## Background
We rent and service lobby equipment for banks, clinics and offices. Our customers want visitors greeted, led to the right counter and checked for fever at the door. We need a wheeled reception robot: a friendly, child-high figure with a moving head, gesturing arms and a touch screen, carrying a temperature camera.

The maker is a small robot builder with an assembly shop. Its suppliers cover casting, moulding, machining, sheet metal, printing, forming, coating and electronics.

## Goals
- 200 robots a year.
- Camera 1.5 to 1.75 m above the floor, aimed by hand.
- Lead visitors at 0.65 m/s or more on level floor.
- Run 6 hours per charge from 24 V, at 48 W on average.
- Stop for people, objects and downward steps.
- The base opens for service while the upper body stays standing.

## Constraints
- Indoors, dry, smooth floors, ramps up to 1:12. It must hold on a ramp without power.
- Figure at most 1.2 m high without the camera. At most 650 mm wide and 700 mm long with the arms in any position and the camera facing forward. At most 45 kg.
- Children will touch it. An arm must give way at 20 N or less at its tip, and a hanging arm must bear a 50 N downward pull. No finger traps at head or shoulders.
- A 50 N press on the screen or a 30 N push on the head must not tip it. The camera must bear 20 N while it is aimed.
- An emergency stop halts all motion. Staff must then be able to roll the robot away without power or tools.
- Existing monitor: 10.1 inch, 229 x 149 x 15 mm, VESA 75.
- Existing camera: 0.37 kg, 12 V, 0.65 A, Wi-Fi, with two M4 threads 47 mm apart in its foot.
- Existing dock: two contacts 70 mm apart, 110 mm above the floor.

---

## What the lobby does to the robot
I budget 33 kg. The pieces add up to nearer 38 kg, so I size the drives for the full 45 kg. I estimate the centre of mass at 363 mm high and 83 mm ahead of the drive wheels.

- **Ramp:** 45 x 9.81 / 12 = 37 N.
- **Acceleration at 1 m/s²:** 45 N.
- **Push on the crown:** 30 N x 1.07 m = 32 N m backwards.

## Decisions

**1. The camera goes on a mast, and the figure stays small.** A 1.6 m figure would lift head and arms, about 4 kg, by half a metre or more. A mast with its clamp and camera weighs about 1 kg. It stands behind the left shoulder, clear of the turning head.

**2. Two driven wheels near the rear, two castors in front, one sprung castor behind.** With nothing behind the wheels, only 38 x 9.81 x 0.083 = 31 N m resists the 32 N m push. The rear castor adds 50 N x 0.118 m, or about 5 N m when it has turned forwards, which makes 36 N m.

A rigid rear castor would lift the drive wheels at the foot of a ramp. Its contact trails 118 mm behind the wheels, so it must rise 118 / 12 = 10 mm. Its arm allows 13 mm.

**3. Wheel drives.** Ramp and acceleration together ask 82 N x 0.085 m / 2 = 3.5 N m per wheel. The 60 W gear motors give 5.8 N m at 83 rpm, which is 0.74 m/s on 170 mm wheels.

The wheel sits 38 mm from the motor face. The shaft's rating of 450 N at 25 mm becomes 296 N there, against 221 N if the two wheels carried all 45 kg.

Spring brakes hold about 10 N m per wheel, and the ramp asks 1.6. One red handle behind the waist lifts both and latches, so the robot rolls without power.

**4. Speed follows what the sensors can see.** A soft bumper for full speed would need almost 300 mm of travel (0.74²/2 m, plus 20 ms of delay). Instead the whole nose floats on rubber buffers with 5 mm of travel and switches after 2.5 mm. It protects only at a creep.

| Speed | Condition | Stops in, on level floor |
|---|---|---|
| 0.74 m/s | depth camera reports level, empty floor | 0.74²/2 + 0.2 x 0.74 = 0.42 m |
| 0.3 m/s | drop sensors alone | 54 mm |
| 0.05 m/s | close to an object | 2.3 mm |

The drop sensors see the floor 160 mm before the front castors. Down a ramp the tyres leave about 0.4 m/s² for braking. From 0.3 m/s that takes about 120 mm. From 0.05 m/s it takes about 4 mm, more than the 2.5 mm that the bumper has left, so the creep down a ramp must drop to 0.03 m/s, which takes 1.7 mm.

**5. A steel spine carries the loads, and the skin only covers.** Two 20 x 20 x 2 posts rise from the base to a bent shoulder beam. Two ribs take the chest screen's load. A 50 N push at the screen's top edge bends the posts with about 27 N m, or 17 MPa.

**6. Shoulders: worm motor plus slip coupling.** A direct servo would resist up to its 9 N m stall torque, which is 25 N at the 355 mm tip, and would drop the arm without power. The worm holds the arm. It gives 3.5 N m, where a 0.6 kg arm asks about 0.9.

The coupling slips at 4 N m, or 11 N at the tip, and about 14 N when a raised arm is pushed further up. An encoder on the arm's side of the coupling keeps the angle after a slip.

**7. Neck: a hollow spindle beside its servo.** A servo on the pan axis would block the way for the head's cables. A 24:60 gear pair puts it 63 mm aside and leaves a 25 mm bore. The gears give 6 N m. A 30 N push at the ear, 173 mm out, asks 5.2.

A second servo tilts the head directly. The head is a 324 mm ball turning about its centre, so its gap to the chest stays even.

**8. Three stays hold the mast.** The mast is 16 x 1.2 steel tube. Held only at 257 and 414 mm, it would have 1.21 m free and swing at about 4.9 Hz. A third stay at 652 mm leaves 0.97 m and gives about 7 Hz with rigid clamps. Aiming with 20 N stresses the tube to 20 x 972 / 192 = 101 MPa, against 235 MPa yield.

**9. Power.** 48 W x 6 h = 288 Wh, which is 80 % of a 24 V, 15 Ah pack. The pack lies in a pan that drops out below. The camera has its own 79 Wh pack at the mast's foot, enough for 10 hours at 7.8 W, so no supply lead crosses from the body.

The emergency stop on the upper back opens two relays in series, and the wheel brakes close.

## Making 200 a year
- **Large shells:** 3 mm ABS, vacuum formed and routed. Injection tools of this size suit far larger numbers, and printing would need joints in the largest shells. Forming asks for draft, rounded rims and no undercuts, so torso and head part in the plane of shoulders and ears.
- **Small covers and skids:** printed, the light rings in translucent resin, the others in resin or nylon.
- **Chassis and frame:** laser-cut, bent S235 with clinch nuts. The posts are sawn from square tube and welded to foot plate, beam and ribs.
- **Trays, castor arm, neck yoke and head cradle:** 5052 sheet.
- **Arms:** the spines are laser-cut from 1 mm spring steel, rolled to their curve and then hardened. Before rolling, their edges and the corners at the tip are ground round, as they lie bare beside the foam, where children take hold. The model still shows them square. A supplier presses the shells from 3 mm EVA foam, as ABS would stiffen the arm.
- **Hubs, housings, spindle, mast collar:** turned 6061. Of the bearings, only the inner rings are pressed; the outer rings slide in with retaining compound.
- **Stays and clamps:** sawn from 6061 bar.
- **Bought:** motors, servos, wheels, castors, bearings, sensors, computer, screens, packs.

## Leads
- The base harness rises through a 56 mm hole between the posts, mostly to the control board behind the rear hatch.
- The hatch's leads hang in loops, so it can be held aside while they are unplugged.
- The head's leads pass through the spindle and end in a free bow. The camera's lead runs inside the mast.

## Building it, and opening it again
1. Fit castor arm, drives, castors, sensors and skids to the chassis, then the top plate.
2. Add brake handle, wheels, waist collar and belly plate.
3. Bolt down the welded frame. Fit shoulder drives, neck, stays and electronics.
4. Mount head cradle and face, then front torso, chest unit and back torso.
5. Fit arms, rear head shell, ears and hatch.
6. Fit mast, camera pack and camera. Insert lidar and battery from below.
7. Slide on nose and tail, each with its half of the deck, then the wheel covers.

Undoing step 7 opens the base with the upper body standing.

## Check against the brief
- **200 a year:** not shown yet. The processes suit this number, but assembly hours and suppliers' capacity are still to be worked out; not costed.
- **Camera height and aim:** met, 1,625 mm. The camera turns and tilts by hand. Plain screws would need a hex key, so star knobs lock both pan and tilt. A collar bonded to the mast under the clamp keeps the loosened camera from sliding down.
- **Figure height:** met, 1,068 mm.
- **Width and length:** width met, 570 mm. Length met only in the arms' driven range, about 630 mm with one arm level forward and one 50 degrees back. No stop is drawn, so an arm pushed on through its coupling can stand level behind. That makes 2 x 355 = 710 mm, over the 700 allowed, so each arm must become 6 mm shorter, which makes 698 mm.
- **Mass:** met, about 38 kg, but over my 33 kg budget.
- **Speed:** met, 0.74 m/s.
- **6 hours at 48 W:** met by calculation.
- **Ramp:** torque, holding and castor travel met. Tyre grip to be tested.
- **Stopping for people, objects and steps:** to be tested. It rests on the controller keeping the speed limits above.
- **Arm gives way:** met in the direction of its swing, at 14 N or less. Sideways the arm has no joint, and a stiff one would not give way. So its spine is 1 mm spring steel, under a soft foam shell. Were the spine 103 mm wide, its widest, all the way from the shoulder cap, 20 N at the tip would still bend it 20 x 329³ / (3 x 206,000 x 103 x 1³ / 12) = 134 mm aside, at about 380 MPa. Its taper adds to that, and the foam and its bosses take some back, which leaves about 100 mm.
- **50 N pull on a hanging arm:** met. The shaft sees 10 MPa and the bearing bracket 38 MPa. The pull runs along the spine, whose 43 mm curve adds 50 x 43 / 17 = 126 MPa of bending.
- **Finger traps:** 1.5 mm at the shoulder caps and about 5 mm round the head; to be tested with a probe.
- **Screen press:** met for a steady push. On level floor, 50 N square to the screen's top edge gives about 31 N m, under the 36 N m that resists. A level push there gives 38 N m and rocks the robot back. Facing up a ramp, either push does so. On the castor arm's stop alone, the margin against tipping would be thin, and on the ramp a level push might tip it with the rear castor turned forwards. So two skids sit under the tail, 150 mm behind the drive wheels and 15 mm off the floor. That clears the foot of a 1:12 ramp, where the tail sinks 150 / 12 = 12.5 mm. Rocked back onto them up a ramp, the robot has its centre of mass still 83 + 150 - 363 x (1/12 + 15/150) = 166 mm ahead of them, and 38 x 9.81 x 0.166 = 62 N m resists, above both this push and the one on the head. A sudden push lands the robot on them with a swing; on the ramp, that is to be tested.
- **Head push:** met on level floor, 32 against 36 N m. Facing up a 1:12 ramp, the centre of mass moves 30 mm back and only about 25 N m resists, so the robot rocks back onto the skids, where 62 N m resists. A sudden push there is to be tested.
- **Aiming force:** met on level floor, with 101 MPa in the mast. Pulled backwards, 20 N at 1.66 m also puts 33 N m on the robot, close to the 36 N m that resists. Past that, it rocks back onto the skids. Facing up a 1:12 ramp it does so already at 25 N m, and the skids then give 62 N m.
- **Emergency stop and rolling away:** met by the circuit and the brake handle; to be tested.
- **Service:** met, as nose, tail and deck come off without loosening anything that carries the upper body.
- **Monitor, camera, dock:** met at the given sizes.

One more weakness stays open: the upper body pitches on top plate and tyres at an estimated 3.2 Hz. The camera nods by about 0.4 degrees after a stop, so it should measure only once the robot stands still. The buyer has still to be asked whether that suits the fever check.

design.py (build123d, millimetres) builds the pieces and their assembly, and ends with product, the parts list, where each made piece names the folder of its shop programs. Part 1 of 5:

FILE: design.py
"""Reception robot with a temperature camera. It faces -y, its left is +x, and the origin lies on the floor under its neck."""

import math
from functools import cache

from build123d import *


# Shells
WALL = 3  # of formed ABS
DRAFT = 3
SEAM = 0.25  # each shell ends so far from its parting
GLUE, DECK_GLUE = 0.2, 0.15  # bond lines
EDGE = 0.5  # lead-in chamfer of turned pieces
THROUGH = 234  # a cut so deep passes any shell
CLEAR = {3: 3.4, 4: 4.5, 5: 5.5, 6: 6.6}  # clearance holes
PITCH = {3: 0.5, 4: 0.7, 5: 0.8, 6: 1}
CLINCH = {3: 4.2, 4: 5.4, 5: 6.4, 6: 8.7}  # holes for self-clinching nuts and standoffs

# Base
GROUND = 30  # floor to the lower edge of the shells
BASE_PLAN = (188, -300, 268)  # half width, nose, tail
NOSE_R, NOSE_CORNER, TAIL_CORNER = 560, 85, 110
LEDGE_Z, LEDGE_W, LEDGE_R = 222, 36, 6  # the white shells turn in under the deck
LEDGE_END, LEDGE_FORK, LEDGE_SPACER, LEDGE_WASHER = 200, 8, (7, 4), (12, 1)  # its opening ends here; at the seam each shell slides under two washers, by a fork round each spacer
HOOD_Y, HOOD_R = (-40, 150), (300, 130)  # the top is level between these, and falls on these radii
LIP_OUT, LIP_TOP, LIP_R, LIP_BLEND = 13, 70, 24, 8  # the nose swells to a round lip, which blends into its wall
LIP_TAPER, LIP_END = 2, -20  # along each flank the lip runs out at this angle, and ends here
BUMPER_TRAVEL = 5  # the whole nose is the bumper: shell and deck slide back so far
BUMPER_SCREW_X, BUMPER_SCREW_Y = 144, -55  # three screws in front; one more in each flank
BUFFER = (10, 20)  # the nose floats on rubber buffers
SAFETY_EDGE, SAFETY_EDGE_X, SAFETY_EDGE_GAP = (80, 12, 10), 70, 1.5  # a switch strip lies in each half of the lip
STRIKER = (50, 40)  # the tongue of the chassis that each strip meets
SKIRT_BLOCK, SKIRT_BLOCK_L, SKIRT_BLOCK_HOLES, SKIRT_BLOCK_THREAD = 12, 36, (20, 29), 12  # under the chassis
SKIRT_SCREW_X = 68  # in the tail
SKID_HEEL, SKID_W, SKID_H, SKID_FOOT = (2.4, 14.4), 18, 20, 4  # under the tail's two blocks; the heel, so far in from the wall, ends 15 over the floor
SHELL_WASHER, BEAD = (10, 1), 0.5  # rubber under the deck's bosses and the heads on tail and nose, and sealant under the fittings of the tail, take up the formed wall
CONTACT_X, CONTACT_Z, CONTACT_D, CONTACT_PAD = 35, 110, 30, 2  # charging contacts on the tail
DOCK_EYE_X, DOCK_EYE_Z, DOCK_EYE_D, TAIL_SONAR_X, TAIL_SONAR_Z = 25, 140, 12, 66, 85  # on the tail
DECK_PLAN = (179, -295, 256)
DECK_RISE, DECK_RIM, DECK_LIP, DECK_HOLE = 20, 12, 9.5, 224  # over the ledge; its bevel's width; its edge's height; the waist opening
DECK_Z, DECK_CREST_R = LEDGE_Z + DECK_RISE, 9  # the bevel rounds into the top
DECK_SEAM, DECK_GATE, DECK_NOTCH = 85, 104, (20, 138)  # the deck is parted behind the waist; half width of its opening there; width and end of the notch for the release handle
DECK_BOSS_D, DECK_BOSS_X, DECK_BOSS_ANGLES, DECK_REST_Y = 11, (159, 60), (2, 30), 70  # each half stands on its shell, and comes off with it: along the flanks, on the tail
DOME_ANGLE, DOME_D, BEZEL_D, DECK_SONAR_X, DECK_SONAR_HOLE = 35, 46, 76, 103, 18

# Wheels and their covers
AXLE_Y, WHEEL_D, WHEEL_W, TRACK = 110, 170, 28, 410
AXLE_Z = WHEEL_D / 2
POD_X, POD_Z, POD_D, POD_DEPTH, POD_R, POD_CUT = 189, 110, 222, 41, 22, 25
POD_FACE = 3.3  # the wall of its flat face
POD_H = POD_DEPTH + POD_FACE
POD_WASHER = (8, 1)  # rubber under its screws takes up the formed wall
POD_FAIRING, POD_FAIRING_DIP = (34, 50), 25  # it flares into the base: radius and angle of the flare, which is fullest so far under straight ahead and fades toward the back
POD_ROOT = 46  # its body runs on so far into the base
POD_REACH = 25  # round the corner of the tail, to a blunt end
POD_GAP = 0.8  # the nose slides under its edge
POD_POST_Y, POD_POST_Z, POD_POST_L = 18, 176, 60
GROMMET_HOLE, LIGHT_SOCKET_D = 14, 8
POD_RING = (146, 168, 7)  # bore, outside, height
POD_LEAD_Z = POD_Z + sum(POD_RING[:2]) / 4
MOTOR_SQUARE, MOTOR_OFFSET, MOTOR_PCD, MOTOR_PILOT = 80, 15, 94, 30  # 80 mm gear motor frame
MOTOR_X, GEARBOX_L, MOTOR_L = 167, 45, 115
BRAKE_D, BRAKE_L = 38, 28
BRAKE_X, BRAKE_Z = MOTOR_X - MOTOR_L - BRAKE_L, AXLE_Z + MOTOR_OFFSET  # the middle of its end
RELEASE_HOLES, RELEASE_W, RELEASE_T, RELEASE_POST, RELEASE_RANGE = (48, 64), 14, 2, 20, 7  # each brake has a hand release lever, and one handle turns both
HANDLE_Z, HANDLE_GRIP, FINGER_NOTCH = (250, 260, 272), (162, 32), 20  # it leaves through the back of the waist collar, and ends, lower than the torso, in a saddle for a finger: place, width
HUB_X, HUB_PCD, RIM_D, WHEEL_WEB = 171, 42, 144, 5
HUB_OUTSIDE, HUB_BORE = [(28, 23), (56, 29), (28, 32)], [(15, 32)]  # (diameter, up to z)
KEY_W, KEYWAY_TO = 5, 9.8  # DIN 6885 key 5 x 5

# Chassis
PLATE = 3
CHASSIS_Z, CHASSIS_INSET = 47, 18
CHASSIS_TOP = CHASSIS_Z + PLATE
RELEASE_X = PLATE / 2 + RELEASE_POST  # inner face of each brake's lever
SIDE_X, SIDE_Y, SIDE_FLANGE = MOTOR_X + PLATE, (-30, 156), 40
RAIL_Y, RAIL_H = -218, (24, 60)  # each side frame runs on to the front castors as a low rail
TOP_Z = LEDGE_Z - WALL  # upper face of the top plate
SIDE_SCREWS = [(146, -15), (146, 65), (146, 142)]
TOP_SCREWS = [(141, 10), (141, 75), (141, 140)]
LEDGE_SCREWS = [(160, 92), (160, 124)]
DECK_POSTS, DECK_POST_L = [(92, -19), (98, 78)], 25  # they stand in the deck's opening, and carry waist collar and belly plate
DRIVER_Y, DRIVER_Z, DRIVER_PITCH = 18, 105, 78
CASTOR_X, CASTOR_Y, CASTOR_H, CASTOR_HOLES, CASTOR_TRAIL, CASTOR_WHEEL = 96, (-185, 205), 70, 48, 23, 50  # two in front, one behind
CASTOR_ROOM = (88, 102)  # in the chassis
BLOCK, BLOCK_L, BLOCK_HOLES = CASTOR_H - CHASSIS_TOP, 66, 40
BRIDGE_X, BRIDGE_WAIST = (131, 162), 36  # its legs and its ends
BRIDGE_SCREWS = [(SIDE_SCREWS[0][0], CASTOR_Y[0] + side * BLOCK_HOLES / 2) for side in (1, -1)]
PIVOT_Y, PIVOT_Z, PIVOT_L, PIVOT_HOLES, PIVOT_THREAD = 55, 59, 69.5, 24, 11  # the rear castor's arm swings about this block
SWING_HALF, SWING_EAR, SWING_RANGE, SWING_BUSH = 36, 8, 4.3, 8  # inside its flanges; the castor rises 13, and a 1:12 ramp asks 10
SPRING_Y, GUIDE, STOP_SPACER, STOP_BAR_T = 142, (8, 10), (12, 22), 5  # each spacer: diameter, length
SPRING_WIRE, SPRING_D, SPRING_COILS, SPRING_FREE = 1.8, 17, 6.5, 40  # the two press the castor down with 50 N at rest, 75 N at 10 mm
SPRING_L = GUIDE[1] + STOP_SPACER[1] - PLATE
BATTERY, BATTERY_Y, BATTERY_SOCKET = (180, 100, 85), -45, (45, 25, 8)
TRAY_Z, TRAY_T, TRAY_HALF, TRAY_END, TRAY_SCREWS = GROUND, 2, 94, (54, 36), (218, 70)  # TRAY_END: place and height of its end walls
STRAP_W, STRAP_T, STRAP_Z = 25, 1.5, 26
DROP_SENSORS, DROP_PITCH, DROP_HOLE = [(CASTOR_X, -260, 0), (152, -120, 90), (100, 222, 180)], 22, 12  # x, y, heading
DROP_DIP, DROP_EYE, DROP_LENS = 30, 14, 3  # each looks out under the skirt, which its 25 degree cone clears by 6 degrees, and sees the floor 57 beyond itself
LIDAR_Y, LIDAR_D, LIDAR_H, LIDAR_PCD = -70, 76, 47, 56
LIDAR_Z, LIDAR_BRACKET_SCREW = TOP_Z - PLATE, (28, -19)  # its bracket drops out through the battery bay
TRUNK_Y, TRUNK_D = 30, 56  # the harness rises here

# Torso. Rows: z, half width, depth in front, depth of the flank, angle of its crease, depth behind
WAIST_ROWS = [(262, 152, 159, 110, 20, 132), (330, 173, 182, 127, 17, 147), (404, 191, 200, 137, 13, 160)]
CHEST_ROWS = [WAIST_ROWS[-1], (470, 205, 199, 124, 12, 168), (560, 216, 195, 92, 10, 174), (640, 220, 197, 58, 5, 176), (715, 216, 186, 44, 0, 174),
              (755, 209, 174, 44, 0, 168), (780, 195, 163, 44, 0, 161), (794, 171, 153, 44, 0, 153), (800, 150, 145, 44, 0, 145), (807, 141, 141, 44, 0, 141), (818, 140, 140, 44, 0, 140)]
TORSO_Z, TORSO_TRIM = (273, 807), 5  # the formed shells run on so far, and are trimmed
BACK_Y = 142  # flat for the hatch
CHEST_TOP, CHEST_LEAN, CHEST_RIM_R = (0, -75, 780), 21, 10  # the flat that carries the shield
CHEST_WINDOW = (140, 575, 735)  # width, from, to
SHIELD_RIM = [(0, -335), (62, -312), (140, -202), (166, -60), (166, 0)]
SHIELD_H, SHIELD_BEVEL, SHIELD_BROW, BACKPLATE_T = 40, 40, 20, 6
SHIELD_CHIN = (262, 15.5)  # radius and depth of its notch, which keeps about 5 from the head, so that no finger gets in
CHEST_SCREWS, DRIVER_HOLE = [(96, -166), (96, -240)], 10  # the driver passes through the back of the ribs
CHEST_PAD = (16, 0.8)  # the backplate stands on a washer at each screw, clear of the rim of the formed flat
SCREEN, SCREEN_V, VESA = (229, 149, 15), -108, 75  # VESA 75
PICTURE, SCREEN_POST = (213, 131), 20
CHEST_EYE, CHEST_EYE_D, EYE_L = (127, -53), 10, 12
SONAR_Z, SONAR_X, SONAR_PITCH, SONAR_D, SONAR_BEZEL = 406, 73, 24, 16, (216, 46, 2.5)
BELT_BEAD = (7, 1)  # along the belt, from each end of the sonar bezel to the flank: radius, height
MIC_Z, MIC_D = 450, 6
MIC_FLANGE = 9  # bonded behind the wall
COLLAR_D, COLLAR_FRONT, COLLAR_Z, COLLAR_BOSS = 254, -28, DECK_Z + 1, 16  # black wall in the lidar gap; the deck slides under it
DEPTH_CAMERA, DEPTH_EYE, DEPTH_DIP, DEPTH_PITCH, DEPTH_SOCKET_X = (70, 12, 10), (0, -152, 269.5), 14, 50, 8  # it watches the floor from under the belly, above the lidar's head
DEPTH_HOLDER, DEPTH_FOOT_SCREW, DEPTH_NOTCH_Y = (62, 34), (9, -124), -135  # widths of its wall and its foot
STRIP_W, STRIP_T, STRIP_TOP = 28, 3, 568  # a strip laps each seam from inside
SEAM_SCREW_Y, SEAM_SCREW_Z = 8, (295, 430, 555)  # through the back shell
BELLY_HALF, FORK = 146, (12, 2.5)  # the foot of each strip grips the belly plate: depth, jaw

# Frame
FOOT, FOOT_Y, FOOT_SCREWS = (176, 74, 5), 31, (88, 54)
POST, POST_WALL, POST_X, POST_Y, SLEEVE_D = 20, 2, 70, 35, 12
POST_Z = TOP_Z + FOOT[2]
BEAM_Z, BEAM_HALF, BEAM_Y, BEAM_H = 668, 176, (-54, 90), 25
RIB_T, RIB_FLANGE, RIB_V, RIB_Z = 2, 24, (-152, -255), (474, 638)
BACK_SCREW_X, BACK_SCREW_Z, HATCH_SCREW_Z = 96, (506, 602), (484, 626)
HATCH, HATCH_Z, HATCH_T = (210, 284), 604, 2
HATCH_WINDOW = (156, 472, 732)
STOP_AT, FAN_AT, SPEAKER_AT, SWITCH_AT, JACK_AT = (0, 100), (0, 32), (40, -42), (-40, -106), (40, -106)  # on the hatch
FAN_PITCH, FAN_T, SPEAKER_PITCH, SPEAKER_T = 50, 15, 42, 2
PANEL_Y, PANEL_T, PANEL_W, PANEL_Z = POST_Y + POST / 2, 2, 156, (281, 631)  # the electronics tray
PANEL_SCREW_Z, PANEL_SLOT_Z, PANEL_SLOT = (290, 620), 450, (100, 56, 12)
BOARD, BOARD_Z, BOARD_HOLES, STANDOFF_H = (150, 124, 1.6), 546, (138, 112), 8  # behind the hatch, with its fuses and plugs
COMPUTER, COMPUTER_Z, COMPUTER_HOLES = (146, 102), 350, (136, 92)  # 3.5 inch single-board computer
COMPUTER_SOCKETS, SOCKET = [(x, y) for y in (42, -42) for x in range(-48, 49, 24)], (16, 16, 13)
CONVERTER_Z, CONVERTER_PITCH, CONVERTER_W = (350, 545), 84, 54
PLUGS = {"battery": (-54, -54), "main switch": (-32, -25), "dock": (-52, -12), "socket": (-67, -12), "12 V converter": (-30, -14), "5 V converter": (-14, -14),
         "left wheel": (45, -55), "right wheel": (57, -55), "left wheel control": (14, -5), "right wheel control": (29, -5), "left brake": (41, -5), "right brake": (41, -13),
         "left arm": (69, 8), "right arm": (69, -12), "pan servo": (66, 22), "tilt servo": (66, 32), "left encoder": (-45, 22), "right encoder": (-35, 22),
         "stop button": (-64, 2), "computer": (-52, 56), "hatch": (-54, 46), "safety edge": (-25, 56), "visitor": (18, 36),
         **{f"light {k + 1}": (-69 + 8 * k, 36) for k in range(4)}, **{f"sonar {k + 1}": (-14 + 12 * k, 56) for k in range(7)},
         **{f"drop {k + 1}": (8 + 10 * k, 46) for k in range(6)}, **{f"dock eye {k + 1}": (28 + 10 * k, 36) for k in range(3)}}  # on the control board, one for each lead

# Shoulders and arms
SHOULDER_Z = 720
BRACKET_X, BRACKET_W, BRACKET_H, BRACKET_T = (117, 175), 60, 80, 5
BRACKET_HOLES = [(156, 21), (156, -21), (132, 21), (132, -21)]
WORM_HOLES = [(13, 15), (13, -15), (-35, 15), (-35, -15)]
HOUSING_X, HOUSING_HOLES, COLLAR_SCREW_Y, COLLAR_SEAT = 173, (26, 30), 20.5, 6.5
HOUSING_OUTSIDE, HOUSING_BORE = [(29.9, 2), (54, 6), (32, 35)], [(24.02, 5), (21, 30), (24.02, 35)]  # H7 seats for 6802: the outer rings slide in
SHAFT_X, SHAFT_OUTSIDE = 140, [(12, 15), (14.97, 32), (15.005, 39), (14.9, 62), (15.005, 68), (17.5, 83), (14.97, 104)]  # two k5 seats for 6802
SHAFT_GROOVE, SHAFT_FLATS = (14.3, 1.1), [(12, 0, 12), (15, 86, 100)]  # DIN 471 15 x 1; flats 1 deep: diameter, from, to
COUPLING_X, COUPLING_SCREWS = 122, [(3, 5.5), (6, 26.5)]  # set screws: radius of the tip, and place along it
ENCODER_X, ENCODER_D, READER_DROP = 162, 28, 31
SHOULDER_HOLE = 50
SHOULDER_COLLAR = [(66, 176), (61, 206), (52, 222)]  # radius, x
COLLAR_EDGE_X = 194.5  # over the shoulder it ends here, short of a feather edge
CAP_X, CAP_D, CAP_T, CAP_R, CAP_SLOPE = 223.5, 102, 18, 10, 8  # a rounded disc
CAP_WAIST, CAP_ROOT = 33, 52  # it narrows to a waist, and widens again on the arm
ARM_X, SPINE_T, ARM_L, ARM_HEAD_R, ARM_TIP_R, ARM_SIDE_R = 254, 1, 355, 50, 14, 1100  # the spine is so thin that the arm bends aside
ARM_STRAIGHT, ARM_CURVE_R, ARM_CROWN, ARM_RIM = 100, 774, 0.46, 7.5  # it hangs straight so far, then curves in; crown over half width; rim height
ARM_HUB_OUTSIDE, ARM_HUB_BORE, ARM_HUB_PCD, ARM_SET_Z = [(28, 25), (46, 31)], [(15, 31)], 37, 9
ARM_BOSSES = [(70, 15), (240, 9)]  # down the arm, half pitch of the screws
ARM_RANGE, LEFT_ARM_BACK = (-50, 90), 45

# Neck
PAN_OUTSIDE, PAN_BORE, PAN_PCD = [(58, 2), (83, 8), (60, 39)], [(52.02, 7), (48, 32), (52.02, 39)], 73  # H7 seats for 6808: the outer rings slide in
PAN_Z = BEAM_Z - PAN_OUTSIDE[0][1]
SPINDLE_Z, SPINDLE_BORE, SPINDLE_PCD = 651, [(25, 165)], (32.5, 34)
SPINDLE_OUTSIDE = [(39.96, 14), (40.005, 23), (39.9, 46), (40.005, 54), (43.5, 165)]  # two k5 seats for 6808
SPINDLE_THREADS = ((3, 9), (4, 11))  # size and depth, below and above
MODULE, GEAR_TEETH, PINION_TEETH, BACKLASH, GEAR_W, GEAR_Z = 1.5, 60, 24, 0.12, 10, 646
GEAR_OUTSIDE, GEAR_BORE = [(MODULE * (GEAR_TEETH + 2), GEAR_W), (44, 19.9)], [(25, 5), (40, 19.9)]
PINION_OUTSIDE, PINION_BORE = [(MODULE * (PINION_TEETH + 2), GEAR_W), (22, 16)], [(6, 16)]
PINION_Y = MODULE * (GEAR_TEETH + PINION_TEETH) / 2
PAN_RANGE, TILT_RANGE, PAN_PIN_R, PAN_PIN_D, PAN_PIN_HOLE = 45, 15, 37, 6, 5.98
SERVO_HOLES, SERVO_DEEP, HORN_D, HORN_H, HORN_PCD = [(12, 12), (12, -12), (-40, 12), (-40, -12)], 47, 22, 6, 15
YOKE_Z, YOKE_HALF, YOKE_W = SPINDLE_Z + SPINDLE_OUTSIDE[-1][1], 50, 48
CRADLE_HALF, CRADLE_Y, CRADLE_H, CRADLE_SCREWS = YOKE_HALF + HORN_H, (-76, 46), 56, (50, 148)
TILT_SEAT = 16.02  # the F688 slides in, with retaining compound
ROD_D, ROD_X, ROD_Z = 10, 18, 33

# Head
HEAD_Z, HEAD_R, HEAD_CHIN, HEAD_BACK, HEAD_VENT_D = 900, 162, -146, 154, 3
EAR_HOLE, CHIN_HOLE = 113, 134  # routed square, so that no feather edge is left
VISOR_R, VISOR_CHIN, VISOR_CORNER = 131, -95, 30
FACE_Y, FACE_WINDOW, DISPLAY, FACE_EYE_Z = -88, (202, 118), (211, 127, 5.5), 97
EAR_X, EAR_POST_Y, EAR_POST_L, EAR_T, EAR_SEAT = 150, 35, 60, 2.8, 4
EAR_RING = [(62, 0), (60, 6), (53, 11), (41, 11)]  # radius, height
EAR_BOARD, EAR_LEAD_R, EAR_MAGNET_Z, EAR_CAP_Z = (88, 112), 46, 12, 23
CREST = [(74, 2.2), (58, 5.5)]  # radius and height of its two steps
HEAD_STRIP = (16, 85)  # it laps the seam over the crown: width, and height of its ends
MIC_LEAN, MIC_PORTS, MIC_PORT_D = 12, 28, 4  # microphone array

# Mast
MAST_X, MAST_Y, MAST_D, MAST_WALL, MAST_Z = 172, 215, 16, 1.2, (247, 1637)  # precision steel tube, EN 10305-3
STAY_FLATS, STAY_ROOM, STAY_Z = 19, 24, (257, 414)  # hexagonal stays
UPPER_STAY_X, UPPER_STAY_Z = 150, BEAM_Z - PLATE - BEAM_H / 2  # a third stay and clamp steady the mast from the back of the shoulder beam
CLAMP_W, CLAMP_H, CLAMP_BORE, CLAMP_NOSE, CLAMP_SLIT, PINCH_X = 25, 20, 16.07, 29, 2, 14  # one kind of clamp at the foot and at the top
CAMERA_Z, CAMERA_PCD, CAMERA_SEAT, CAMERA_KNUCKLE, CAMERA_PAN, CAMERA_TILT = 1625, 47, 6, 42, -6, 10
CAMERA_SWING, CAMERA_NECK, CAMERA_TONGUE = 90, (24, 22), (8, 18)  # the knuckle swings from straight to square, on a neck that swivels in the foot: its diameter and height
CAMERA_FOOT_D, CAMERA_D, CAMERA_L = 64, 54, 140
KNUCKLE_SEAT = 10  # of its star knob, from the middle of the fork
MAST_COLLAR = (23, 10)  # diameter and height; it carries the loosened clamp, and clears the camera's foot by 1
CAMERA_SCREW_ROOM, CAMERA_THREAD = 7.5, 9.5  # the foot is screwed on from behind, through the rear jaw
PACK, PACK_X, PACK_Z, PACK_STRAP_Z = (36, 36, 186), 200, 214, (75, 155)
HOLDER_T, HOLDER_SCREW_X, HOLDER_SHELF = 2, -16, 28  # the pack stands on an angle, which is screwed to the two lower clamps

UP, DOWN, FRONT, BACK, LEFT, RIGHT = (0, 0, 1), (0, 0, -1), (0, -1, 0), (0, 1, 0), (1, 0, 0), (-1, 0, 0)
SIDES = (1, -1)
STANDING = (Align.CENTER, Align.CENTER, Align.MIN)
HANGING = (Align.CENTER, Align.CENTER, Align.MAX)


# ---------------------------------------------------------------- places and patterns


def sin(degrees):
    return math.sin(math.radians(degrees))


def cos(degrees):
    return math.cos(math.radians(degrees))


def tan(degrees):
    return math.tan(math.radians(degrees))


def at(point, way=UP, across=None):
    """A place whose z points along way, and whose x along across."""
    return Location(Plane(point, x_dir=across, z_dir=way))


def outward(side, x, y, z):
    """A place on the left (1) or right (-1), whose z points away from the robot and whose x up."""
    return at((side * x, y, z), (side, 0, 0), UP)


def both(points):
    return [(side * x, y) for side in SIDES for x, y in points]


def corners(length, width, x=0, y=0):
    return [(x + i * length / 2, y + j * width / 2) for i in SIDES for j in SIDES]


def circle_of(diameter, count, start=0, x=0, y=0):
    return [(x + diameter / 2 * cos(start + 360 * k / count), y + diameter / 2 * sin(start + 360 * k / count)) for k in range(count)]


def spots(frames, points, z=0, way=UP):
    """The places of fasteners: each point in each frame, with the head toward way."""
    return [frame * at((x, y, z), way) for frame in frames for x, y in points]


def on_base_wall(x, y, heading, z, proud=0):
    """A place on the drafted wall of the base, over a point of its plan."""
    way = Vector(sin(heading), -cos(heading), 0)
    return at(Vector(x, y, z) + way * (proud - (z - GROUND) * tan(DRAFT)), way * cos(DRAFT) + Vector(0, 0, sin(DRAFT)))


def lip_corner():
    """The centre of the lip's left corner, whose arc touches the front arc and the tapered flank."""
    front, side = Vector(0, BASE_PLAN[1] + NOSE_R), Vector(cos(LIP_TAPER), sin(LIP_TAPER))
    across = (Vector(BASE_PLAN[0], LIP_END) - front).dot(side) - NOSE_CORNER
    return front + side * across + Vector(side.Y, -side.X) * math.sqrt((NOSE_R + LIP_OUT - NOSE_CORNER) ** 2 - across ** 2)


def lip_point(x):
    """The point of the lip's plan at x in front, and its heading."""
    centre, radius = lip_corner(), NOSE_R + LIP_OUT
    if abs(x) <= centre.X * radius / (radius - NOSE_CORNER):
        heading = math.degrees(math.asin(x / radius))
        return x, BASE_PLAN[1] + NOSE_R - radius * cos(heading), heading
    heading = math.degrees(math.asin((x - math.copysign(centre.X, x)) / NOSE_CORNER))
    return x, centre.Y - NOSE_CORNER * cos(heading), heading


def on_hood(x, end, angle):
    """A place on the ledge, so many degrees down the nose (end 0) or the tail (1)."""
    return Pos(x, HOOD_Y[end], LEDGE_Z - HOOD_R[end]) * Rot(SIDES[end] * angle, 0, 0) * Pos(0, 0, HOOD_R[end])


def flank_points(y):
    """On the lip, where it runs out."""
    return [(side * (BASE_PLAN[0] + (LIP_END - y) * tan(LIP_TAPER)), y, side * (90 + LIP_TAPER)) for side in SIDES]


def tail_points(*places):
    return [(x, BASE_PLAN[2], 180) for x in places]


def along(frames, z, flip=False, turn=0):
    return [frame * Pos(0, 0, z) * Rot(180 * flip, 0, turn) for frame in frames]


def level(place):
    """An upright place at a place on a wall, whose x points into the wall."""
    out = Plane(place).z_dir
    return at(place.position, UP, (-out.X, -out.Y, 0))


def through_rows(rows, count):
    """Rows at even steps, on curves that pass through the given ones and never overshoot them."""
    steps = [math.dist(a[:2], b[:2]) for a, b in zip(rows, rows[1:])]
    rates = [[(v - u) / h for u, v in zip(a, b)] for a, b, h in zip(rows, rows[1:], steps)]
    slopes = [rates[0], *([2 * p * q / (p + q) if p * q > 0 else 0 for p, q in zip(a, b)] for a, b in zip(rates, rates[1:])), rates[-1]]
    out = []
    for i in range(count):
        s, k = i * sum(steps) / (count - 1), 0
        while k < len(steps) - 1 and s > steps[k]:
            s, k = s - steps[k], k + 1
        t, h = s / steps[k], steps[k]
        out.append([(1 + 2 * t) * (1 - t) ** 2 * a + t * (1 - t) ** 2 * h * p + t * t * (3 - 2 * t) * b + t * t * (t - 1) * h * q
                    for a, b, p, q in zip(rows[k], rows[k + 1], slopes[k], slopes[k + 1])])
    return out


def torso_section(z, half, front, flank, crease, back, side):
    """25 points round the front (side -1) or back (1): an arc for each flank, and one across the middle."""
    depth, flank, crease = (front, flank, crease) if side < 0 else (back, 0.45 * back, 0)
    start, turn = 90 - DRAFT, 30
    for _ in range(40):  # how far the flank turns, so that the arcs meet at the crease's angle
        x = half - flank / tan(start - turn / 2)
        sweep = 2 * math.degrees(math.atan((depth - flank) / x))
        turn = (turn + start - crease - sweep) / 2
    flank_r, middle_r = flank / (cos(start - turn) - cos(start)), x / sin(sweep)
    points = [(half - flank_r * (sin(start) - sin(start - turn * k / 6)), flank_r * (cos(start - turn * k / 6) - cos(start))) for k in range(6)]
    points += [(middle_r * sin(sweep * k / 6), depth - middle_r * (1 - cos(sweep * k / 6))) for k in range(6, -1, -1)]
    points += [(-u, v) for u, v in points[-2::-1]]
    return [Vector(side * u, side * v, z) for u, v in points]


@cache
def torso_row(z):
    return min(through_rows(WAIST_ROWS, 600) + through_rows(CHEST_ROWS, 600), key=lambda row: abs(row[0] - z))


def on_belly(x, z):
    """A place on the front of the torso, facing level and outward."""
    points = torso_section(*torso_row(z), -1)
    radius = Edge.make_three_point_arc(points[6], points[12], points[18]).radius
    heading = math.degrees(math.asin(x / radius))
    return at((x, points[12].Y + radius * (1 - cos(heading)), z), (sin(heading), -cos(heading), 0), (cos(heading), sin(heading), 0))


def on_flank(side, z):
    """A place on the back shell, beside its seam."""
    def spot(height, y):
        points = torso_section(*torso_row(height), 1)
        arc = Edge.make_three_point_arc(*points[:7:3])
        return Vector(side * (arc.arc_center.X + math.sqrt(arc.radius ** 2 - (y - arc.arc_center.Y) ** 2)), y, points[0].Z)

    across, upward = spot(z, SEAM_SCREW_Y + 1) - spot(z, SEAM_SCREW_Y - 1), spot(z + 5, SEAM_SCREW_Y) - spot(z - 5, SEAM_SCREW_Y)
    return at(spot(z, SEAM_SCREW_Y), across.cross(upward) * side)


def on_arm(down):
    """A place on the inner face of the arm, so far down from the shoulder; in the arm, x is up and z outward."""
    angle = math.degrees(math.asin(max(down - ARM_STRAIGHT, 0) / ARM_CURVE_R))
    return Pos(-down, 0, ARM_CURVE_R * (cos(angle) - 1)) * Rot(0, -angle, 0)


ROBOT = Location()
CHEST = at(CHEST_TOP, (0, -cos(CHEST_LEAN), sin(CHEST_LEAN)), LEFT)
SHIELD = CHEST * Pos(0, 0, CHEST_PAD[1])
HEAD = Pos(0, 0, HEAD_Z)
HEAD_ON_CHEST = (SHIELD.inverse() * HEAD).position
FACE = at((0, 0, 0), FRONT, LEFT)  # in the head: x left, y up, z forward
MICS = Rot(MIC_LEAN, 0, 0)
HATCH_AT = at((0, BACK_Y, HATCH_Z), BACK, RIGHT)
PANEL_AT = at((0, PANEL_Y, 0), BACK, RIGHT)
DOME_AT = Pos(0, HOOD_Y[0], DECK_Z - HOOD_R[0]) * Rot(DOME_ANGLE, 0, 0) * Pos(0, 0, HOOD_R[0])
DECK_FEET = [[on_hood(side * DECK_BOSS_X[0], end, DECK_BOSS_ANGLES[0]) for side in SIDES] for end in (0, 1)]  # here and in the next two: on the nose shell, on the tail shell
DECK_TOES = [[on_hood(side * DECK_BOSS_X[end], end, DECK_BOSS_ANGLES[1]) for side in SIDES] for end in (0, 1)]
DECK_TIES = [feet + toes for feet, toes in zip(DECK_FEET, DECK_TOES)]
DECK_RESTS = spots([ROBOT], both([(DECK_BOSS_X[0], DECK_REST_Y)]), LEDGE_Z)  # over the top plate, without screws
DEPTH_AT = at(DEPTH_EYE, (0, -cos(DEPTH_DIP), -sin(DEPTH_DIP)), LEFT)
DEPTH_HOLES = both([(DEPTH_PITCH / 2, 0)])
LEVER_HOLES = [(MOTOR_OFFSET + radius, 0) for radius in RELEASE_HOLES]
SKIRT_Z = CHASSIS_Z - SKIRT_BLOCK / 2
BUFFERS = [on_base_wall(*spot, SKIRT_Z, -(WALL + BUFFER[1]) / cos(DRAFT)) for spot in [*map(lip_point, (0, BUMPER_SCREW_X, -BUMPER_SCREW_X)), *flank_points(BUMPER_SCREW_Y)]]
BUMPER_SCREWS = along(BUFFERS, BUFFER[1] + WALL)
SKIRT_TIES = [on_base_wall(*spot, SKIRT_Z, -WALL) for spot in tail_points(SKIRT_SCREW_X, -SKIRT_SCREW_X)]
SKIRT_SCREWS = along(SKIRT_TIES, WALL)
SKIRT_BLOCKS = [level(place) for place in BUFFERS + SKIRT_TIES]
SKIRT_BLOCK_SCREWS = spots(SKIRT_BLOCKS, [(x, 0) for x in SKIRT_BLOCK_HOLES], -SKIRT_BLOCK / 2, DOWN)
DOCK_EYES = [on_base_wall(*spot, DOCK_EYE_Z) for spot in tail_points(DOCK_EYE_X, 0, -DOCK_EYE_X)]
CONTACTS = [on_base_wall(*spot, CONTACT_Z) for spot in tail_points(CONTACT_X, -CONTACT_X)]
TAIL_SONARS = [on_base_wall(*spot, TAIL_SONAR_Z) for spot in tail_points(TAIL_SONAR_X, -TAIL_SONAR_X)]
DROP_PLACES = [at((side * x, y, CHASSIS_Z), DOWN, (side * sin(heading), -cos(heading), 0)) for side in SIDES for x, y, heading in DROP_SENSORS]
DROP_HOLES = [(0, side * DROP_PITCH / 2) for side in SIDES]
SEAM_SCREWS = [on_flank(side, z) for side in SIDES for z in SEAM_SCREW_Z]
SAFETY_EDGES = [level(on_base_wall(*lip_point(side * SAFETY_EDGE_X), CHASSIS_Z + PLATE / 2, -WALL)) for side in SIDES]
SONARS = [on_belly(x, SONAR_Z) for x in (0, SONAR_X, -SONAR_X)]
BELLY_MIC = on_belly(0, MIC_Z)
MOTOR_HOLES = circle_of(MOTOR_PCD, 4, 45, MOTOR_OFFSET)
DRIVER_HOLES = [(0, DRIVER_PITCH / 2), (0, -DRIVER_PITCH / 2)]
SPRING_POSTS, PIVOT_SCREWS = both([(BLOCK_HOLES / 2, SPRING_Y)]), both([(PIVOT_HOLES / 2, PIVOT_Y)])
SLEEVE_Z = STAY_Z + PANEL_SCREW_Z
UPPER_STAY_AT = at((UPPER_STAY_X, BEAM_Y[1], UPPER_STAY_Z), BACK, LEFT)
READER_HOLES = [(-READER_DROP, side * 6) for side in SIDES]
PAN_SERVO = at((0, PINION_Y, BEAM_Z), DOWN, LEFT)
TILT_SERVO = outward(1, YOKE_HALF - PLATE, 0, HEAD_Z)
CONVERTER_HOLES = both([(CONVERTER_PITCH / 2, z) for z in CONVERTER_Z])
STANDOFFS = corners(*BOARD_HOLES, 0, BOARD_Z) + corners(*COMPUTER_HOLES, 0, COMPUTER_Z)
SPEAKERS = both([SPEAKER_AT])
SPEAKER_HOLES = [hole for spot in SPEAKERS for hole in corners(SPEAKER_PITCH, SPEAKER_PITCH, *spot)]


# ---------------------------------------------------------------- features


def holes(places, diameter, depth=None):
    """Holes in the piece being built, so deep to both sides of each place."""
    with Locations(*places):
        Hole(diameter / 2, depth)


def tapped(places, diameter, depth):
    """Blind threads, with the tap drill going three pitches further."""
    pitch = PITCH[diameter]
    with Locations(*places):
        Cylinder(diameter / 2, depth, align=HANGING, mode=Mode.SUBTRACT)
        Cylinder((diameter - pitch) / 2, depth + 3 * pitch, align=HANGING, mode=Mode.SUBTRACT)


def hexagon(across, start, end, mode=Mode.ADD):
    with BuildSketch(Plane.XY.offset(start)) as section:
        RegularPolygon(across / 2, 6, major_radius=False)
    extrude(section.sketch, amount=end - start, mode=mode)


def revolved(*points):
    with BuildPart() as piece:
        with BuildSketch(Plane.XZ):
            Polygon(*points, align=None)
        revolve(axis=Axis.Z)
    return piece.part


def contour(steps, sign=1):
    """Points (r, z) along the steps of a shaft (sign 1) or a bore (-1), with a chamfer on each edge that stands out."""
    points, start = [], 0
    for k, (diameter, end) in enumerate(steps):
        r = diameter / 2
        proud = [not 0 <= j < len(steps) or sign * (diameter - steps[j][0]) > 2 * EDGE for j in (k - 1, k + 1)]
        points += [(r - sign * EDGE, start), (r, start + EDGE)] if proud[0] else [(r, start)]
        points += [(r, end - EDGE), (r - sign * EDGE, end)] if proud[1] else [(r, end)]
        start = end
    return points


def turned(outside, bore=None):
    inside = contour(bore, -1) if bore else [(0, 0), (0, outside[-1][1])]
    return revolved(*contour(outside), *inside[::-1])


def folded(plane, path, thickness):
    """The section of a bent sheet whose one face follows path; the metal lies to its left, and the inside radius is one thickness."""
    path = [Vector(*point) for point in path]
    ways = [(b - a).normalized() for a, b in zip(path, path[1:])]
    lefts = [Vector(-way.Y, way.X) * thickness for way in ways]
    other = [path[0] + lefts[0], *(p + a + b for p, a, b in zip(path[1:], lefts, lefts[1:])), path[-1] + lefts[-1]]
    with BuildSketch(plane) as section:
        Polygon(*other, *path[::-1], align=None)
        for k in range(1, len(path) - 1):
            inner, outer = (other[k], path[k]) if ways[k - 1].cross(ways[k]).Z > 0 else (path[k], other[k])
            fillet(section.vertices().sort_by_distance(inner)[0], thickness)
            fillet(section.vertices().sort_by_distance(outer)[0], 2 * thickness)
    return section.sketch


def sunk(rows, wall, closed=False):
    """The rows of a surface, moved in by wall along its normals."""
    def way(line, k, wraps):
        before, after = (line[k - 1], line[(k + 1) % len(line)]) if wraps else (line[max(k - 1, 0)], line[min(k + 1, len(line) - 1)])
        return sum((step.normalized() for step in (line[k] - before, after - line[k]) if step.length), Vector())

    columns = list(zip(*rows))
    return [[p - way(row, j, closed).cross(way(columns[j], i, False)).normalized() * wall for j, p in enumerate(row)] for i, row in enumerate(rows)]


def curve(points, closed=False):
    return Edge.make_spline(points, periodic=closed, parameters=list(range(len(points) + closed)))


def keep(x=(-999, 999), y=(-999, 999), z=(-999, 1999)):
    """Trims the piece being built to these limits."""
    add(Solid.make_box(x[1] - x[0], y[1] - y[0], z[1] - z[0], Plane((x[0], y[0], z[0]))), mode=Mode.INTERSECT)


def rounded(width, low, high, radius, plane):
    """A window, centred on x = 0."""
    with BuildSketch(plane) as window:
        with Locations((0, (low + high) / 2)):
            RectangleRounded(width, high - low, radius)
    return window.sketch


# ---------------------------------------------------------------- the skin; each body is given for its outside (wall 0) or its inside


def plan(inset=0, z=0, sizes=BASE_PLAN):
    half, nose, tail = sizes[0] - inset, sizes[1] + inset, sizes[2] - inset
    corner = sizes[1] + NOSE_R - math.sqrt((NOSE_R - inset) ** 2 - half ** 2)
    with BuildSketch(Plane.XY.offset(z)) as outline:
        with BuildLine():
            ThreePointArc((-half, corner), (0, nose), (half, corner))
            Polyline((half, corner), (half, tail), (-half, tail), (-half, corner))
        make_face()
        fillet(outline.vertices().group_by(Axis.Y)[0], NOSE_CORNER - inset)
        fillet(outline.vertices().group_by(Axis.Y)[-1], TAIL_CORNER - inset)
    return outline.sketch


def hood_height(y):
    drops = [r - math.sqrt(r * r - max(past, 0) ** 2) for r, past in zip(HOOD_R, (HOOD_Y[0] - y, y - HOOD_Y[1]))]
    return LEDGE_Z - sum(drops)


def border(shell):
    return [edge for edge in shell.edges() if sum(edge in face.edges() for face in shell.faces()) == 1]


def hood(top, wall):
    """All that lies under the side view of the base."""
    with BuildPart() as body:
        with BuildSketch(Plane.YZ) as side:
            front, back = HOOD_Y[0] - HOOD_R[0] + wall, HOOD_Y[1] + HOOD_R[1] - wall
            Polygon((front, -top), (back, -top), (back, top - wall), (front, top - wall), align=None)
            for y, radius in zip((front, back), HOOD_R):
                fillet(side.vertices().sort_by_distance((y, top, 0))[0], radius - wall)
        extrude(amount=THROUGH, both=True)
    return body.part


def base_walls(wall):
    with BuildPart() as body:
        extrude(plan(wall - GROUND * tan(DRAFT)), amount=DECK_Z, dir=UP, taper=DRAFT)
    return body.part


def lip_body(wall):
    """It runs on into the base, behind the end of the lip."""
    grow, centre, front = GROUND * tan(DRAFT) - wall, lip_corner(), Vector(0, BASE_PLAN[1] + NOSE_R)
    start, end = (centre + way * (NOSE_CORNER + grow) for way in ((centre - front).normalized(), Vector(cos(LIP_TAPER), sin(LIP_TAPER))))
    back = end.X - (AXLE_Y - end.Y) * tan(LIP_TAPER)
    with BuildPart() as body:
        with BuildSketch():
            with BuildLine():
                RadiusArc((-end.X, end.Y), (-start.X, start.Y), -NOSE_CORNER - grow)
                RadiusArc((-start.X, start.Y), start, -NOSE_R - LIP_OUT - grow)
                RadiusArc(start, end, -NOSE_CORNER - grow)
                Polyline(end, (back, AXLE_Y), (-back, AXLE_Y), (-end.X, end.Y))
            make_face()
        extrude(amount=LIP_TOP - wall, dir=UP, taper=DRAFT)
        fillet(body.faces().sort_by(Axis.Z)[-1].edges().sort_by(Axis.Y)[:-1], LIP_R - wall)
    return body.part


@cache
def base_body(wall):
    with BuildPart() as body:
        add(base_walls(wall))
        add(hood(LEDGE_Z, wall), mode=Mode.INTERSECT)
        top = Shell([face for face in body.faces() if face.normal_at().Z > 0.3])
        fillet(border(top), LEDGE_R - wall)
        skins = body.part.shell(), lip_body(wall).shell()
        add(lip_body(wall))
        fillet([edge for edge in body.edges() if (edge @ 0.5).Z > 1 and all(skin.distance_to(edge @ 0.5) < 1e-3 for skin in skins)], LIP_BLEND + wall)
    return body.part


@cache
def deck_body(wall):
    outline = plan(sizes=DECK_PLAN).wire()
    spokes = [(outline @ (k / 96), (outline % (k / 96)).cross(Vector(UP))) for k in range(96)]
    if spokes[0][0].dot(spokes[0][1]) < 0:
        spokes = [(point, -way) for point, way in spokes[::-1]]
    rim = []
    for inset in (-6, DECK_RIM + 4):
        rise = DECK_LIP + (DECK_RISE - DECK_LIP) * inset / DECK_RIM
        rim.append([p + Vector(0, 0, hood_height(p.Y) + rise) for p in (point - way * inset for point, way in spokes)])
    low, high = sunk(rim, wall, closed=True)
    skirt = [Vector(p.X, p.Y, GROUND + wall) + way * (p.Z - GROUND) * tan(DRAFT + 1) for p, (_, way) in zip(low, spokes)]
    lid = [Vector(p.X, p.Y, DECK_Z + 20) for p in high]
    with BuildPart() as body:
        add(Solid.make_loft([Wire([curve(ring, True)]) for ring in (skirt, low, high, lid)], ruled=True))
        add(hood(DECK_Z, wall), mode=Mode.INTERSECT)
        top = Shell([face for face in body.faces() if face.geom_type != GeomType.BSPLINE and face.normal_at().Z > 0])
        fillet(border(top), DECK_CREST_R - wall)
    return body.part


def pod_rings(wall, face):
    """Rings of points round the left pod, from its root to the rim of its face; x is up, y forward and z outward."""
    (radius, angle), shoulder = POD_FAIRING, POD_H - POD_R
    flare = [(shoulder - radius * sin(angle * k / 5), radius * (1 - cos(angle * k / 5))) for k in range(5, 0, -1)]
    rest = flare[0][0] + POD_ROOT
    flare = [(flare[0][0] - rest * k / 9, flare[0][1] + rest * k / 9 * tan(angle)) for k in range(9, 0, -1)] + flare
    rows = [(z, POD_D / 2, grow) for z, grow in flare] + [(shoulder + POD_R * sin(turn), POD_D / 2 - POD_R * (1 - cos(turn)), 0) for turn in range(0, 91, 15)]
    spokes = [(Vector(cos(turn), sin(turn)), cos((turn - 90 - POD_FAIRING_DIP) / 2) ** 4) for turn in range(-180, 180, 15)]
    rings = sunk([[way * (r + (shoulder - z) * tan(DRAFT) + grow * share) + Vector(0, 0, z) for way, share in spokes] for z, r, grow in rows], wall, closed=True)
    for end, z in ((0, -POD_ROOT - wall), (-1, POD_H - wall)):
        rings[end] = [Vector(p.X, p.Y, z) for p in rings[end]]
    return [[p - Vector(0, 0, (face - wall) * max(0, p.Z - shoulder) / (POD_R - wall)) for p in ring] for ring in rings]


@cache
def pod_body(wall, face):
    return Solid.make_loft([Wire([curve(ring, True)]) for ring in pod_rings(wall, face)])


@cache
def torso_body(side, wall):
    """The front (side -1) or the back (1), with a crease at the belt, and flattened for the shield or the hatch."""
    waist, chest = through_rows(WAIST_ROWS, 6), through_rows(CHEST_ROWS, 44)
    rows = sunk([torso_section(*row, side) for row in waist + chest[1:]], wall)
    for end in (0, -1):
        rows[end] = [Vector(p.X, p.Y, rows[end][0].Z) for p in rows[end]]
    wires = []
    for row in rows:
        row = [Vector(row[0].X, 0, row[0].Z), *row[1:-1], Vector(row[-1].X, 0, row[-1].Z)]
        wires.append(Wire([curve(row[:7]), curve(row[6:19]), curve(row[18:]), Edge.make_line(row[-1], row[0])]))
    belt = len(waist) - 1
    skin = [*Shell.make_loft(wires[:belt + 1]).faces(), *Shell.make_loft(wires[belt:]).faces(), Face(wires[0]), Face(wires[-1])]
    with BuildPart() as body:
        add(Solid(Shell(skin)).fix())
        split(bisect_by=Plane(CHEST if side < 0 else HATCH_AT).offset(-wall), keep=Keep.BOTTOM)
    return body.part


@cache
def beaded_torso(side, wall):
    """The front has the belt's two beads, which run out just short of the sonar bezel."""
    if side > 0:
        return torso_body(side, wall)
    (radius, height), points = BELT_BEAD, torso_section(*WAIST_ROWS[-1], side)
    belt, crease = Edge.make_three_point_arc(*points[6:19:6]), points[18]
    run_out = on_belly(SONAR_BEZEL[0] / 2 + WALL, crease.Z).position
    with BuildPart() as beads:
        with BuildSketch(Plane.XZ.offset(-crease.Y - 2 * radius)):
            with Locations((0, crease.Z)):
                Rectangle(2 * (crease.X - wall), 4 * radius)
        extrude(amount=crease.Y + 2 * radius - run_out.Y - wall, taper=DRAFT)
        with Locations(belt.arc_center):
            Torus(belt.radius + height - radius, radius - wall, mode=Mode.INTERSECT)
    with BuildPart() as body:
        add(torso_body(side, wall))
        add(beads.part)
    return body.part


def with_round_rim(front, *walls):
    """The front of the torso, with the rim of its flat rounded on the skins that lie so deep."""
    with BuildPart() as body:
        add(front)
        split(bisect_by=Plane.XY.offset(TORSO_Z[1] + TORSO_TRIM), keep=Keep.BOTTOM)
        for wall in walls:
            flat = min(body.faces().filter_by(Plane(CHEST)), key=lambda face: abs(Plane(CHEST).to_local_coords(face.center()).Z + wall))
            fillet(flat.edges().sort_by(SortBy.LENGTH)[-1], CHEST_RIM_R - wall)
    return body.part


def shield_outline(z=0, inset=0, top=0):
    with BuildSketch(Plane.XY.offset(z)) as outline:
        with BuildLine():
            way = Vector(1, 0)
            for start, end in zip(SHIELD_RIM, SHIELD_RIM[1:-1]):
                way = TangentArc(start, end, tangent=way) % 1
            corner = Vector(SHIELD_RIM[-2]) + way * (top - SHIELD_RIM[-2][1])
            Polyline(SHIELD_RIM[-2], corner, (0, corner.Y))
            mirror(about=Plane.YZ)
        make_face()
        if inset:
            offset(amount=-inset, kind=Kind.INTERSECTION)
    return outline.sketch


@cache
def shield_body(wall):
    """It starts below its rim, which lies on the backplate."""
    low, below = 0, BACKPLATE_T
    with BuildPart() as body:
        extrude(shield_outline(low, 1 + wall / cos(SHIELD_BEVEL) - below * tan(SHIELD_BEVEL), top=SHIELD_H * 2), amount=SHIELD_H - low - wall, dir=UP, taper=SHIELD_BEVEL)
        split(bisect_by=Plane((0, -1, BACKPLATE_T), z_dir=(0, cos(SHIELD_BROW), sin(SHIELD_BROW))).offset(-wall), keep=Keep.BOTTOM)
        brow = [edge for edge in body.edges() if edge.center().Y > -20 and edge.center().Z > low + 1]
        fillet([*{*brow, *body.faces().sort_by(Axis.Z)[-1].edges()}], 7 - wall)
    return body.part


def head_body(wall, side):
    """The front (side 1) or the back (-1) half of the ball, up to its seam; z is forward."""
    with BuildPart() as body:
        Sphere(HEAD_R - wall, rotation=(0, 0, -90))
        keep(z=(0, 999) if side > 0 else (wall - HEAD_BACK, 0))
    return body.part


def visor_outline(grow=0):
    with BuildSketch() as outline:
        with Locations(Rot(0, 0, -90)):
            Circle(VISOR_R + grow)
        split(bisect_by=Plane((0, VISOR_CHIN - grow, 0), z_dir=BACK))
        fillet(outline.vertices().group_by(Axis.Y)[0], VISOR_CORNER + grow)
    return outline.sketch


ARM_TIP = ARM_L - ARM_TIP_R
ARM_BULGE = ((ARM_SIDE_R - ARM_HEAD_R) ** 2 - (ARM_SIDE_R - ARM_TIP_R) ** 2 + ARM_TIP ** 2) / (2 * ARM_TIP)
ARM_SIDE_CENTRE = Vector(-ARM_BULGE, -math.sqrt((ARM_SIDE_R - ARM_HEAD_R) ** 2 - ARM_BULGE ** 2))


def arm_outline():
    """Two circles, joined by two long arcs."""
    ends = [ARM_SIDE_CENTRE + (Vector(-down, 0) - ARM_SIDE_CENTRE).normalized() * ARM_SIDE_R for down in (0, ARM_TIP)]
    with BuildSketch() as outline:
        with BuildLine():
            side = TangentArc((ARM_HEAD_R, 0), ends[0], tangent=(0, 1))
            for end in (ends[1], (-ARM_L, 0)):
                side = TangentArc(side @ 1, end, tangent=side % 1)
            mirror(about=Plane.XZ)
        make_face()
    return outline.sketch


def arm_half_width(down):
    return ARM_SIDE_CENTRE.Y + math.sqrt(ARM_SIDE_R ** 2 - (min(max(down, 0), ARM_TIP) - ARM_BULGE) ** 2)

@cache
def arm_body(wall):
    """A crown over the outline, which runs on past it to a skirt."""
    past, floor, rows = 5, -80 - wall, []
    downs = [-(ARM_HEAD_R + past) * cos(a) for a in range(12, 90, 9)] + [ARM_TIP * k / 22 for k in range(23)] + [ARM_TIP + (ARM_TIP_R + past) * cos(a) for a in (65, 45, 30, 18)]
    for down in downs:
        half, beyond = arm_half_width(down), down - min(max(down, 0), ARM_TIP)
        row = []
        for k in range(-8, 9):
            y = math.sqrt((half + past) ** 2 - beyond ** 2) * sin(k * 9) / sin(72)
            out = math.hypot(y, beyond) / half
            fall = 0.3 * out ** 2 + 0.7 * out ** 4 if out < 1 else 1 + 3.4 * (out - 1)
            row.append(Vector(-down, y, on_arm(down).position.Z + ARM_RIM + ARM_CROWN * half * (1 - fall)))
        rows.append(row)
    wires = []
    for k, row in enumerate(sunk(rows, wall)):
        if k in (0, len(rows) - 1):
            row = [Vector(row[8].X, p.Y, p.Z) for p in row]
        feet = [Vector(p.X, p.Y + side * 6, floor) for p, side in ((row[-1], 1), (row[0], -1))]
        wires.append(Wire([curve(row), *Wire.make_polygon([row[-1], *feet, row[0]], close=False).edges()]))
    return Solid.make_loft(wires)


# ---------------------------------------------------------------- formed shells


def side_holes(end):
    """Through the flanks of the nose (end -1) or the tail (1): place and diameter for the hubs, the posts of the wheel covers, the key of the motors' screws,
    and the lights' leads. Round hubs and posts the nose has room for its travel."""
    room = 2 * BUMPER_TRAVEL * (end < 0)
    spots_ = [(AXLE_Y, AXLE_Z, HUB_OUTSIDE[0][0] + 4 + room), (AXLE_Y + end * POD_POST_Y, POD_POST_Z, 10 + room), (AXLE_Y, POD_LEAD_Z, GROMMET_HOLE)]
    spots_ += [(AXLE_Y + across, AXLE_Z + up, 11) for up, across in MOTOR_HOLES if end * across > 0]
    return [(outward(side, BASE_PLAN[0] - (z - GROUND) * tan(DRAFT), y, z), d) for side in SIDES for y, z, d in spots_]


def skirt_holes(end):
    """Place and diameter for the screws of the lower edge, and the fittings of the tail."""
    kinds = [(BUMPER_SCREWS, CLEAR[4])] if end < 0 else [(SKIRT_SCREWS + CONTACTS, CLEAR[4]), (DOCK_EYES, DOCK_EYE_D + 0.1), (TAIL_SONARS, DECK_SONAR_HOLE)]
    return [(place, diameter) for places, diameter in kinds for place in places]


def ledge_opening():
    with BuildSketch() as opening:
        add(plan(LEDGE_W))
        split(bisect_by=Plane((0, LEDGE_END, 0), z_dir=FRONT))
        fillet(opening.vertices().group_by(Axis.Y)[-1], 20)
    return opening.sketch


def ledge_fork(side):
    """One slot across the seam, which gives each shell a fork."""
    (x, front), (_, back) = LEDGE_SCREWS
    with BuildSketch() as fork:
        with Locations((side * x, (front - BUMPER_TRAVEL + back) / 2)):
            SlotCenterToCenter(back - front + BUMPER_TRAVEL + 1, LEDGE_FORK, rotation=90)
    return fork.sketch


def base_shell(end):
    with BuildPart() as shell:
        add(base_body(0))
        keep(y=(-999, AXLE_Y + SEAM - BUMPER_TRAVEL) if end < 0 else (AXLE_Y + SEAM, 999), z=(GROUND, 999))
        add(base_body(WALL), mode=Mode.SUBTRACT)
        for opening in (ledge_opening(), *map(ledge_fork, SIDES)):
            extrude(opening, amount=DECK_Z, dir=UP, mode=Mode.SUBTRACT)
        holes(DECK_TIES[end > 0], CLEAR[3], 5)
        for place, diameter in side_holes(end) + skirt_holes(end):
            holes([place], diameter, 8)
    return shell.part


def make_nose_shell():
    return base_shell(-1)


def make_tail_shell():
    return base_shell(1)


def deck_opening(end):
    """It ends at the waist collar, but for close ways for the lidar and the release handle; each half of the deck slides off past all that stands in it."""
    with BuildSketch() as opening:
        with Locations(Rot(0, 0, -90)):
            Circle(DECK_HOLE / 2)
        split(bisect_by=Plane((0, COLLAR_FRONT - 1, 0), z_dir=BACK))
        fillet(opening.vertices().group_by(Axis.Y)[0], 12)
        with Locations((0, (LIDAR_Y - BUMPER_TRAVEL) / 2)):
            SlotCenterToCenter(BUMPER_TRAVEL - LIDAR_Y, LIDAR_D + 3, rotation=90)
        if end < 0:
            Rectangle(2 * DECK_GATE, DECK_HOLE, align=(Align.CENTER, Align.MIN))
        else:
            with Locations((0, DECK_NOTCH[1] / 2)):
                SlotOverall(DECK_NOTCH[1], DECK_NOTCH[0], rotation=90)
    return opening.sketch


def deck_shell(end):
    """With the opening that it has before (end -1) or behind (1) the seam."""
    with BuildPart() as deck:
        extrude(plan(z=GROUND + 10, sizes=DECK_PLAN), amount=DECK_Z, dir=UP)
        add(deck_body(0), mode=Mode.INTERSECT)
        add(deck_body(WALL), mode=Mode.SUBTRACT)
        extrude(deck_opening(end), amount=DECK_Z + WALL, dir=UP, mode=Mode.SUBTRACT)
    return deck.part


def make_deck():
    with BuildPart() as deck:
        add(deck_shell(-1))
        keep(y=(-999, DECK_SEAM + SEAM - BUMPER_TRAVEL))
        holes([DOME_AT], 12, 6)
        holes([DOME_AT * Pos(side * DECK_SONAR_X, 0) for side in SIDES], DECK_SONAR_HOLE, 6)
    return deck.part


def make_rear_deck():
    """Its top lies on z = 0."""
    with BuildPart() as deck:
        with Locations((0, 0, -DECK_Z)):
            add(deck_shell(1))
        keep(y=(DECK_SEAM + SEAM, 999))
    return deck.part


POD_HOLES = [(POD_POST_Z - POD_Z, side * POD_POST_Y) for side in SIDES]


def pod_skin():
    """Its edge follows the flank of the base, and the corner of the tail."""
    with BuildPart() as skin:
        add(pod_body(0, 0))
        add(outward(1, POD_X, AXLE_Y, POD_Z).inverse() * base_walls(-POD_GAP), mode=Mode.SUBTRACT)
        keep(x=(POD_CUT - POD_Z, 999))
        add(pod_body(WALL, POD_FACE), mode=Mode.SUBTRACT)
    return skin.part


def make_left_wheel_cover():
    with BuildPart() as cover:
        add(pod_skin())
        keep(z=(-POD_REACH, 999))
        holes(POD_HOLES, CLEAR[4])
        holes([(POD_LEAD_Z - POD_Z, 0)], LIGHT_SOCKET_D + 0.1)
    return cover.part


def make_right_wheel_cover():
    with BuildPart() as cover:
        add(make_left_wheel_cover())
        mirror(about=Plane.XZ, mode=Mode.REPLACE)
    return cover.part


def torso_shell(side):
    with BuildPart() as shell:
        add(beaded_torso(side, 0))
        add(beaded_torso(side, WALL), mode=Mode.SUBTRACT)
        if side < 0:
            add(with_round_rim(shell.part, 0, WALL), mode=Mode.REPLACE)
        keep(y=(SEAM, 999) if side > 0 else (-999, -SEAM), z=TORSO_Z)
        holes([outward(s, CHEST_ROWS[4][1], 0, SHOULDER_Z) for s in SIDES], SHOULDER_HOLE, 16)
    return shell.part


def chin_room():
    """The flat of the chest is cut back round the head."""
    with BuildSketch(Plane.XZ) as room:
        with Locations(Pos(0, HEAD_Z + 28) * Rot(0, 0, 90)):
            Circle(HEAD_R + 10)
    return room.sketch


def sonar_holes():
    return [place * Pos(side * SONAR_PITCH / 2, 0) for place in SONARS for side in SIDES]


def make_torso_front():
    with BuildPart() as shell:
        add(torso_shell(-1))
        extrude(rounded(*CHEST_WINDOW, 12, Plane.XZ), amount=THROUGH, mode=Mode.SUBTRACT)
        extrude(chin_room(), amount=THROUGH, mode=Mode.SUBTRACT)
        holes(spots([CHEST], both(CHEST_SCREWS)), CLEAR[4], 6)
        holes(sonar_holes(), SONAR_D + 1, 10)
        holes([BELLY_MIC], MIC_D + 0.1, 6)
    return shell.part


BACK_SCREWS = both([(BACK_SCREW_X, z - HATCH_Z) for z in BACK_SCREW_Z])
HATCH_SCREWS = both([(BACK_SCREW_X, z - HATCH_Z) for z in HATCH_SCREW_Z])
STAY_HOLE = at((POST_X, BACK_Y, STAY_Z[1]), BACK)


def upper_stay_room():
    with BuildSketch(Plane(UPPER_STAY_AT)) as room:
        Circle(STAY_ROOM / 2)
    return room.sketch


def make_torso_back():
    with BuildPart() as shell:
        add(torso_shell(1))
        extrude(rounded(*HATCH_WINDOW, 12, Plane.XZ), amount=-THROUGH, mode=Mode.SUBTRACT)
        holes(spots([HATCH_AT], BACK_SCREWS + HATCH_SCREWS), CLEAR[4], 6)
        holes([STAY_HOLE], STAY_ROOM, 20)
        extrude(upper_stay_room(), amount=THROUGH, mode=Mode.SUBTRACT)
        holes(SEAM_SCREWS, CLEAR[3], 6)
    return shell.part


def screen_window():
    return rounded(SCREEN[0] + 0.6, SCREEN_V - SCREEN[1] / 2 - 0.3, SCREEN_V + SCREEN[1] / 2 + 0.3, 4, Plane.XY)


def head_room(radius, depth):
    with BuildSketch() as room:
        with Locations(Pos(0, radius - depth) * Rot(0, 0, 90)):
            Circle(radius)
    return room.sketch
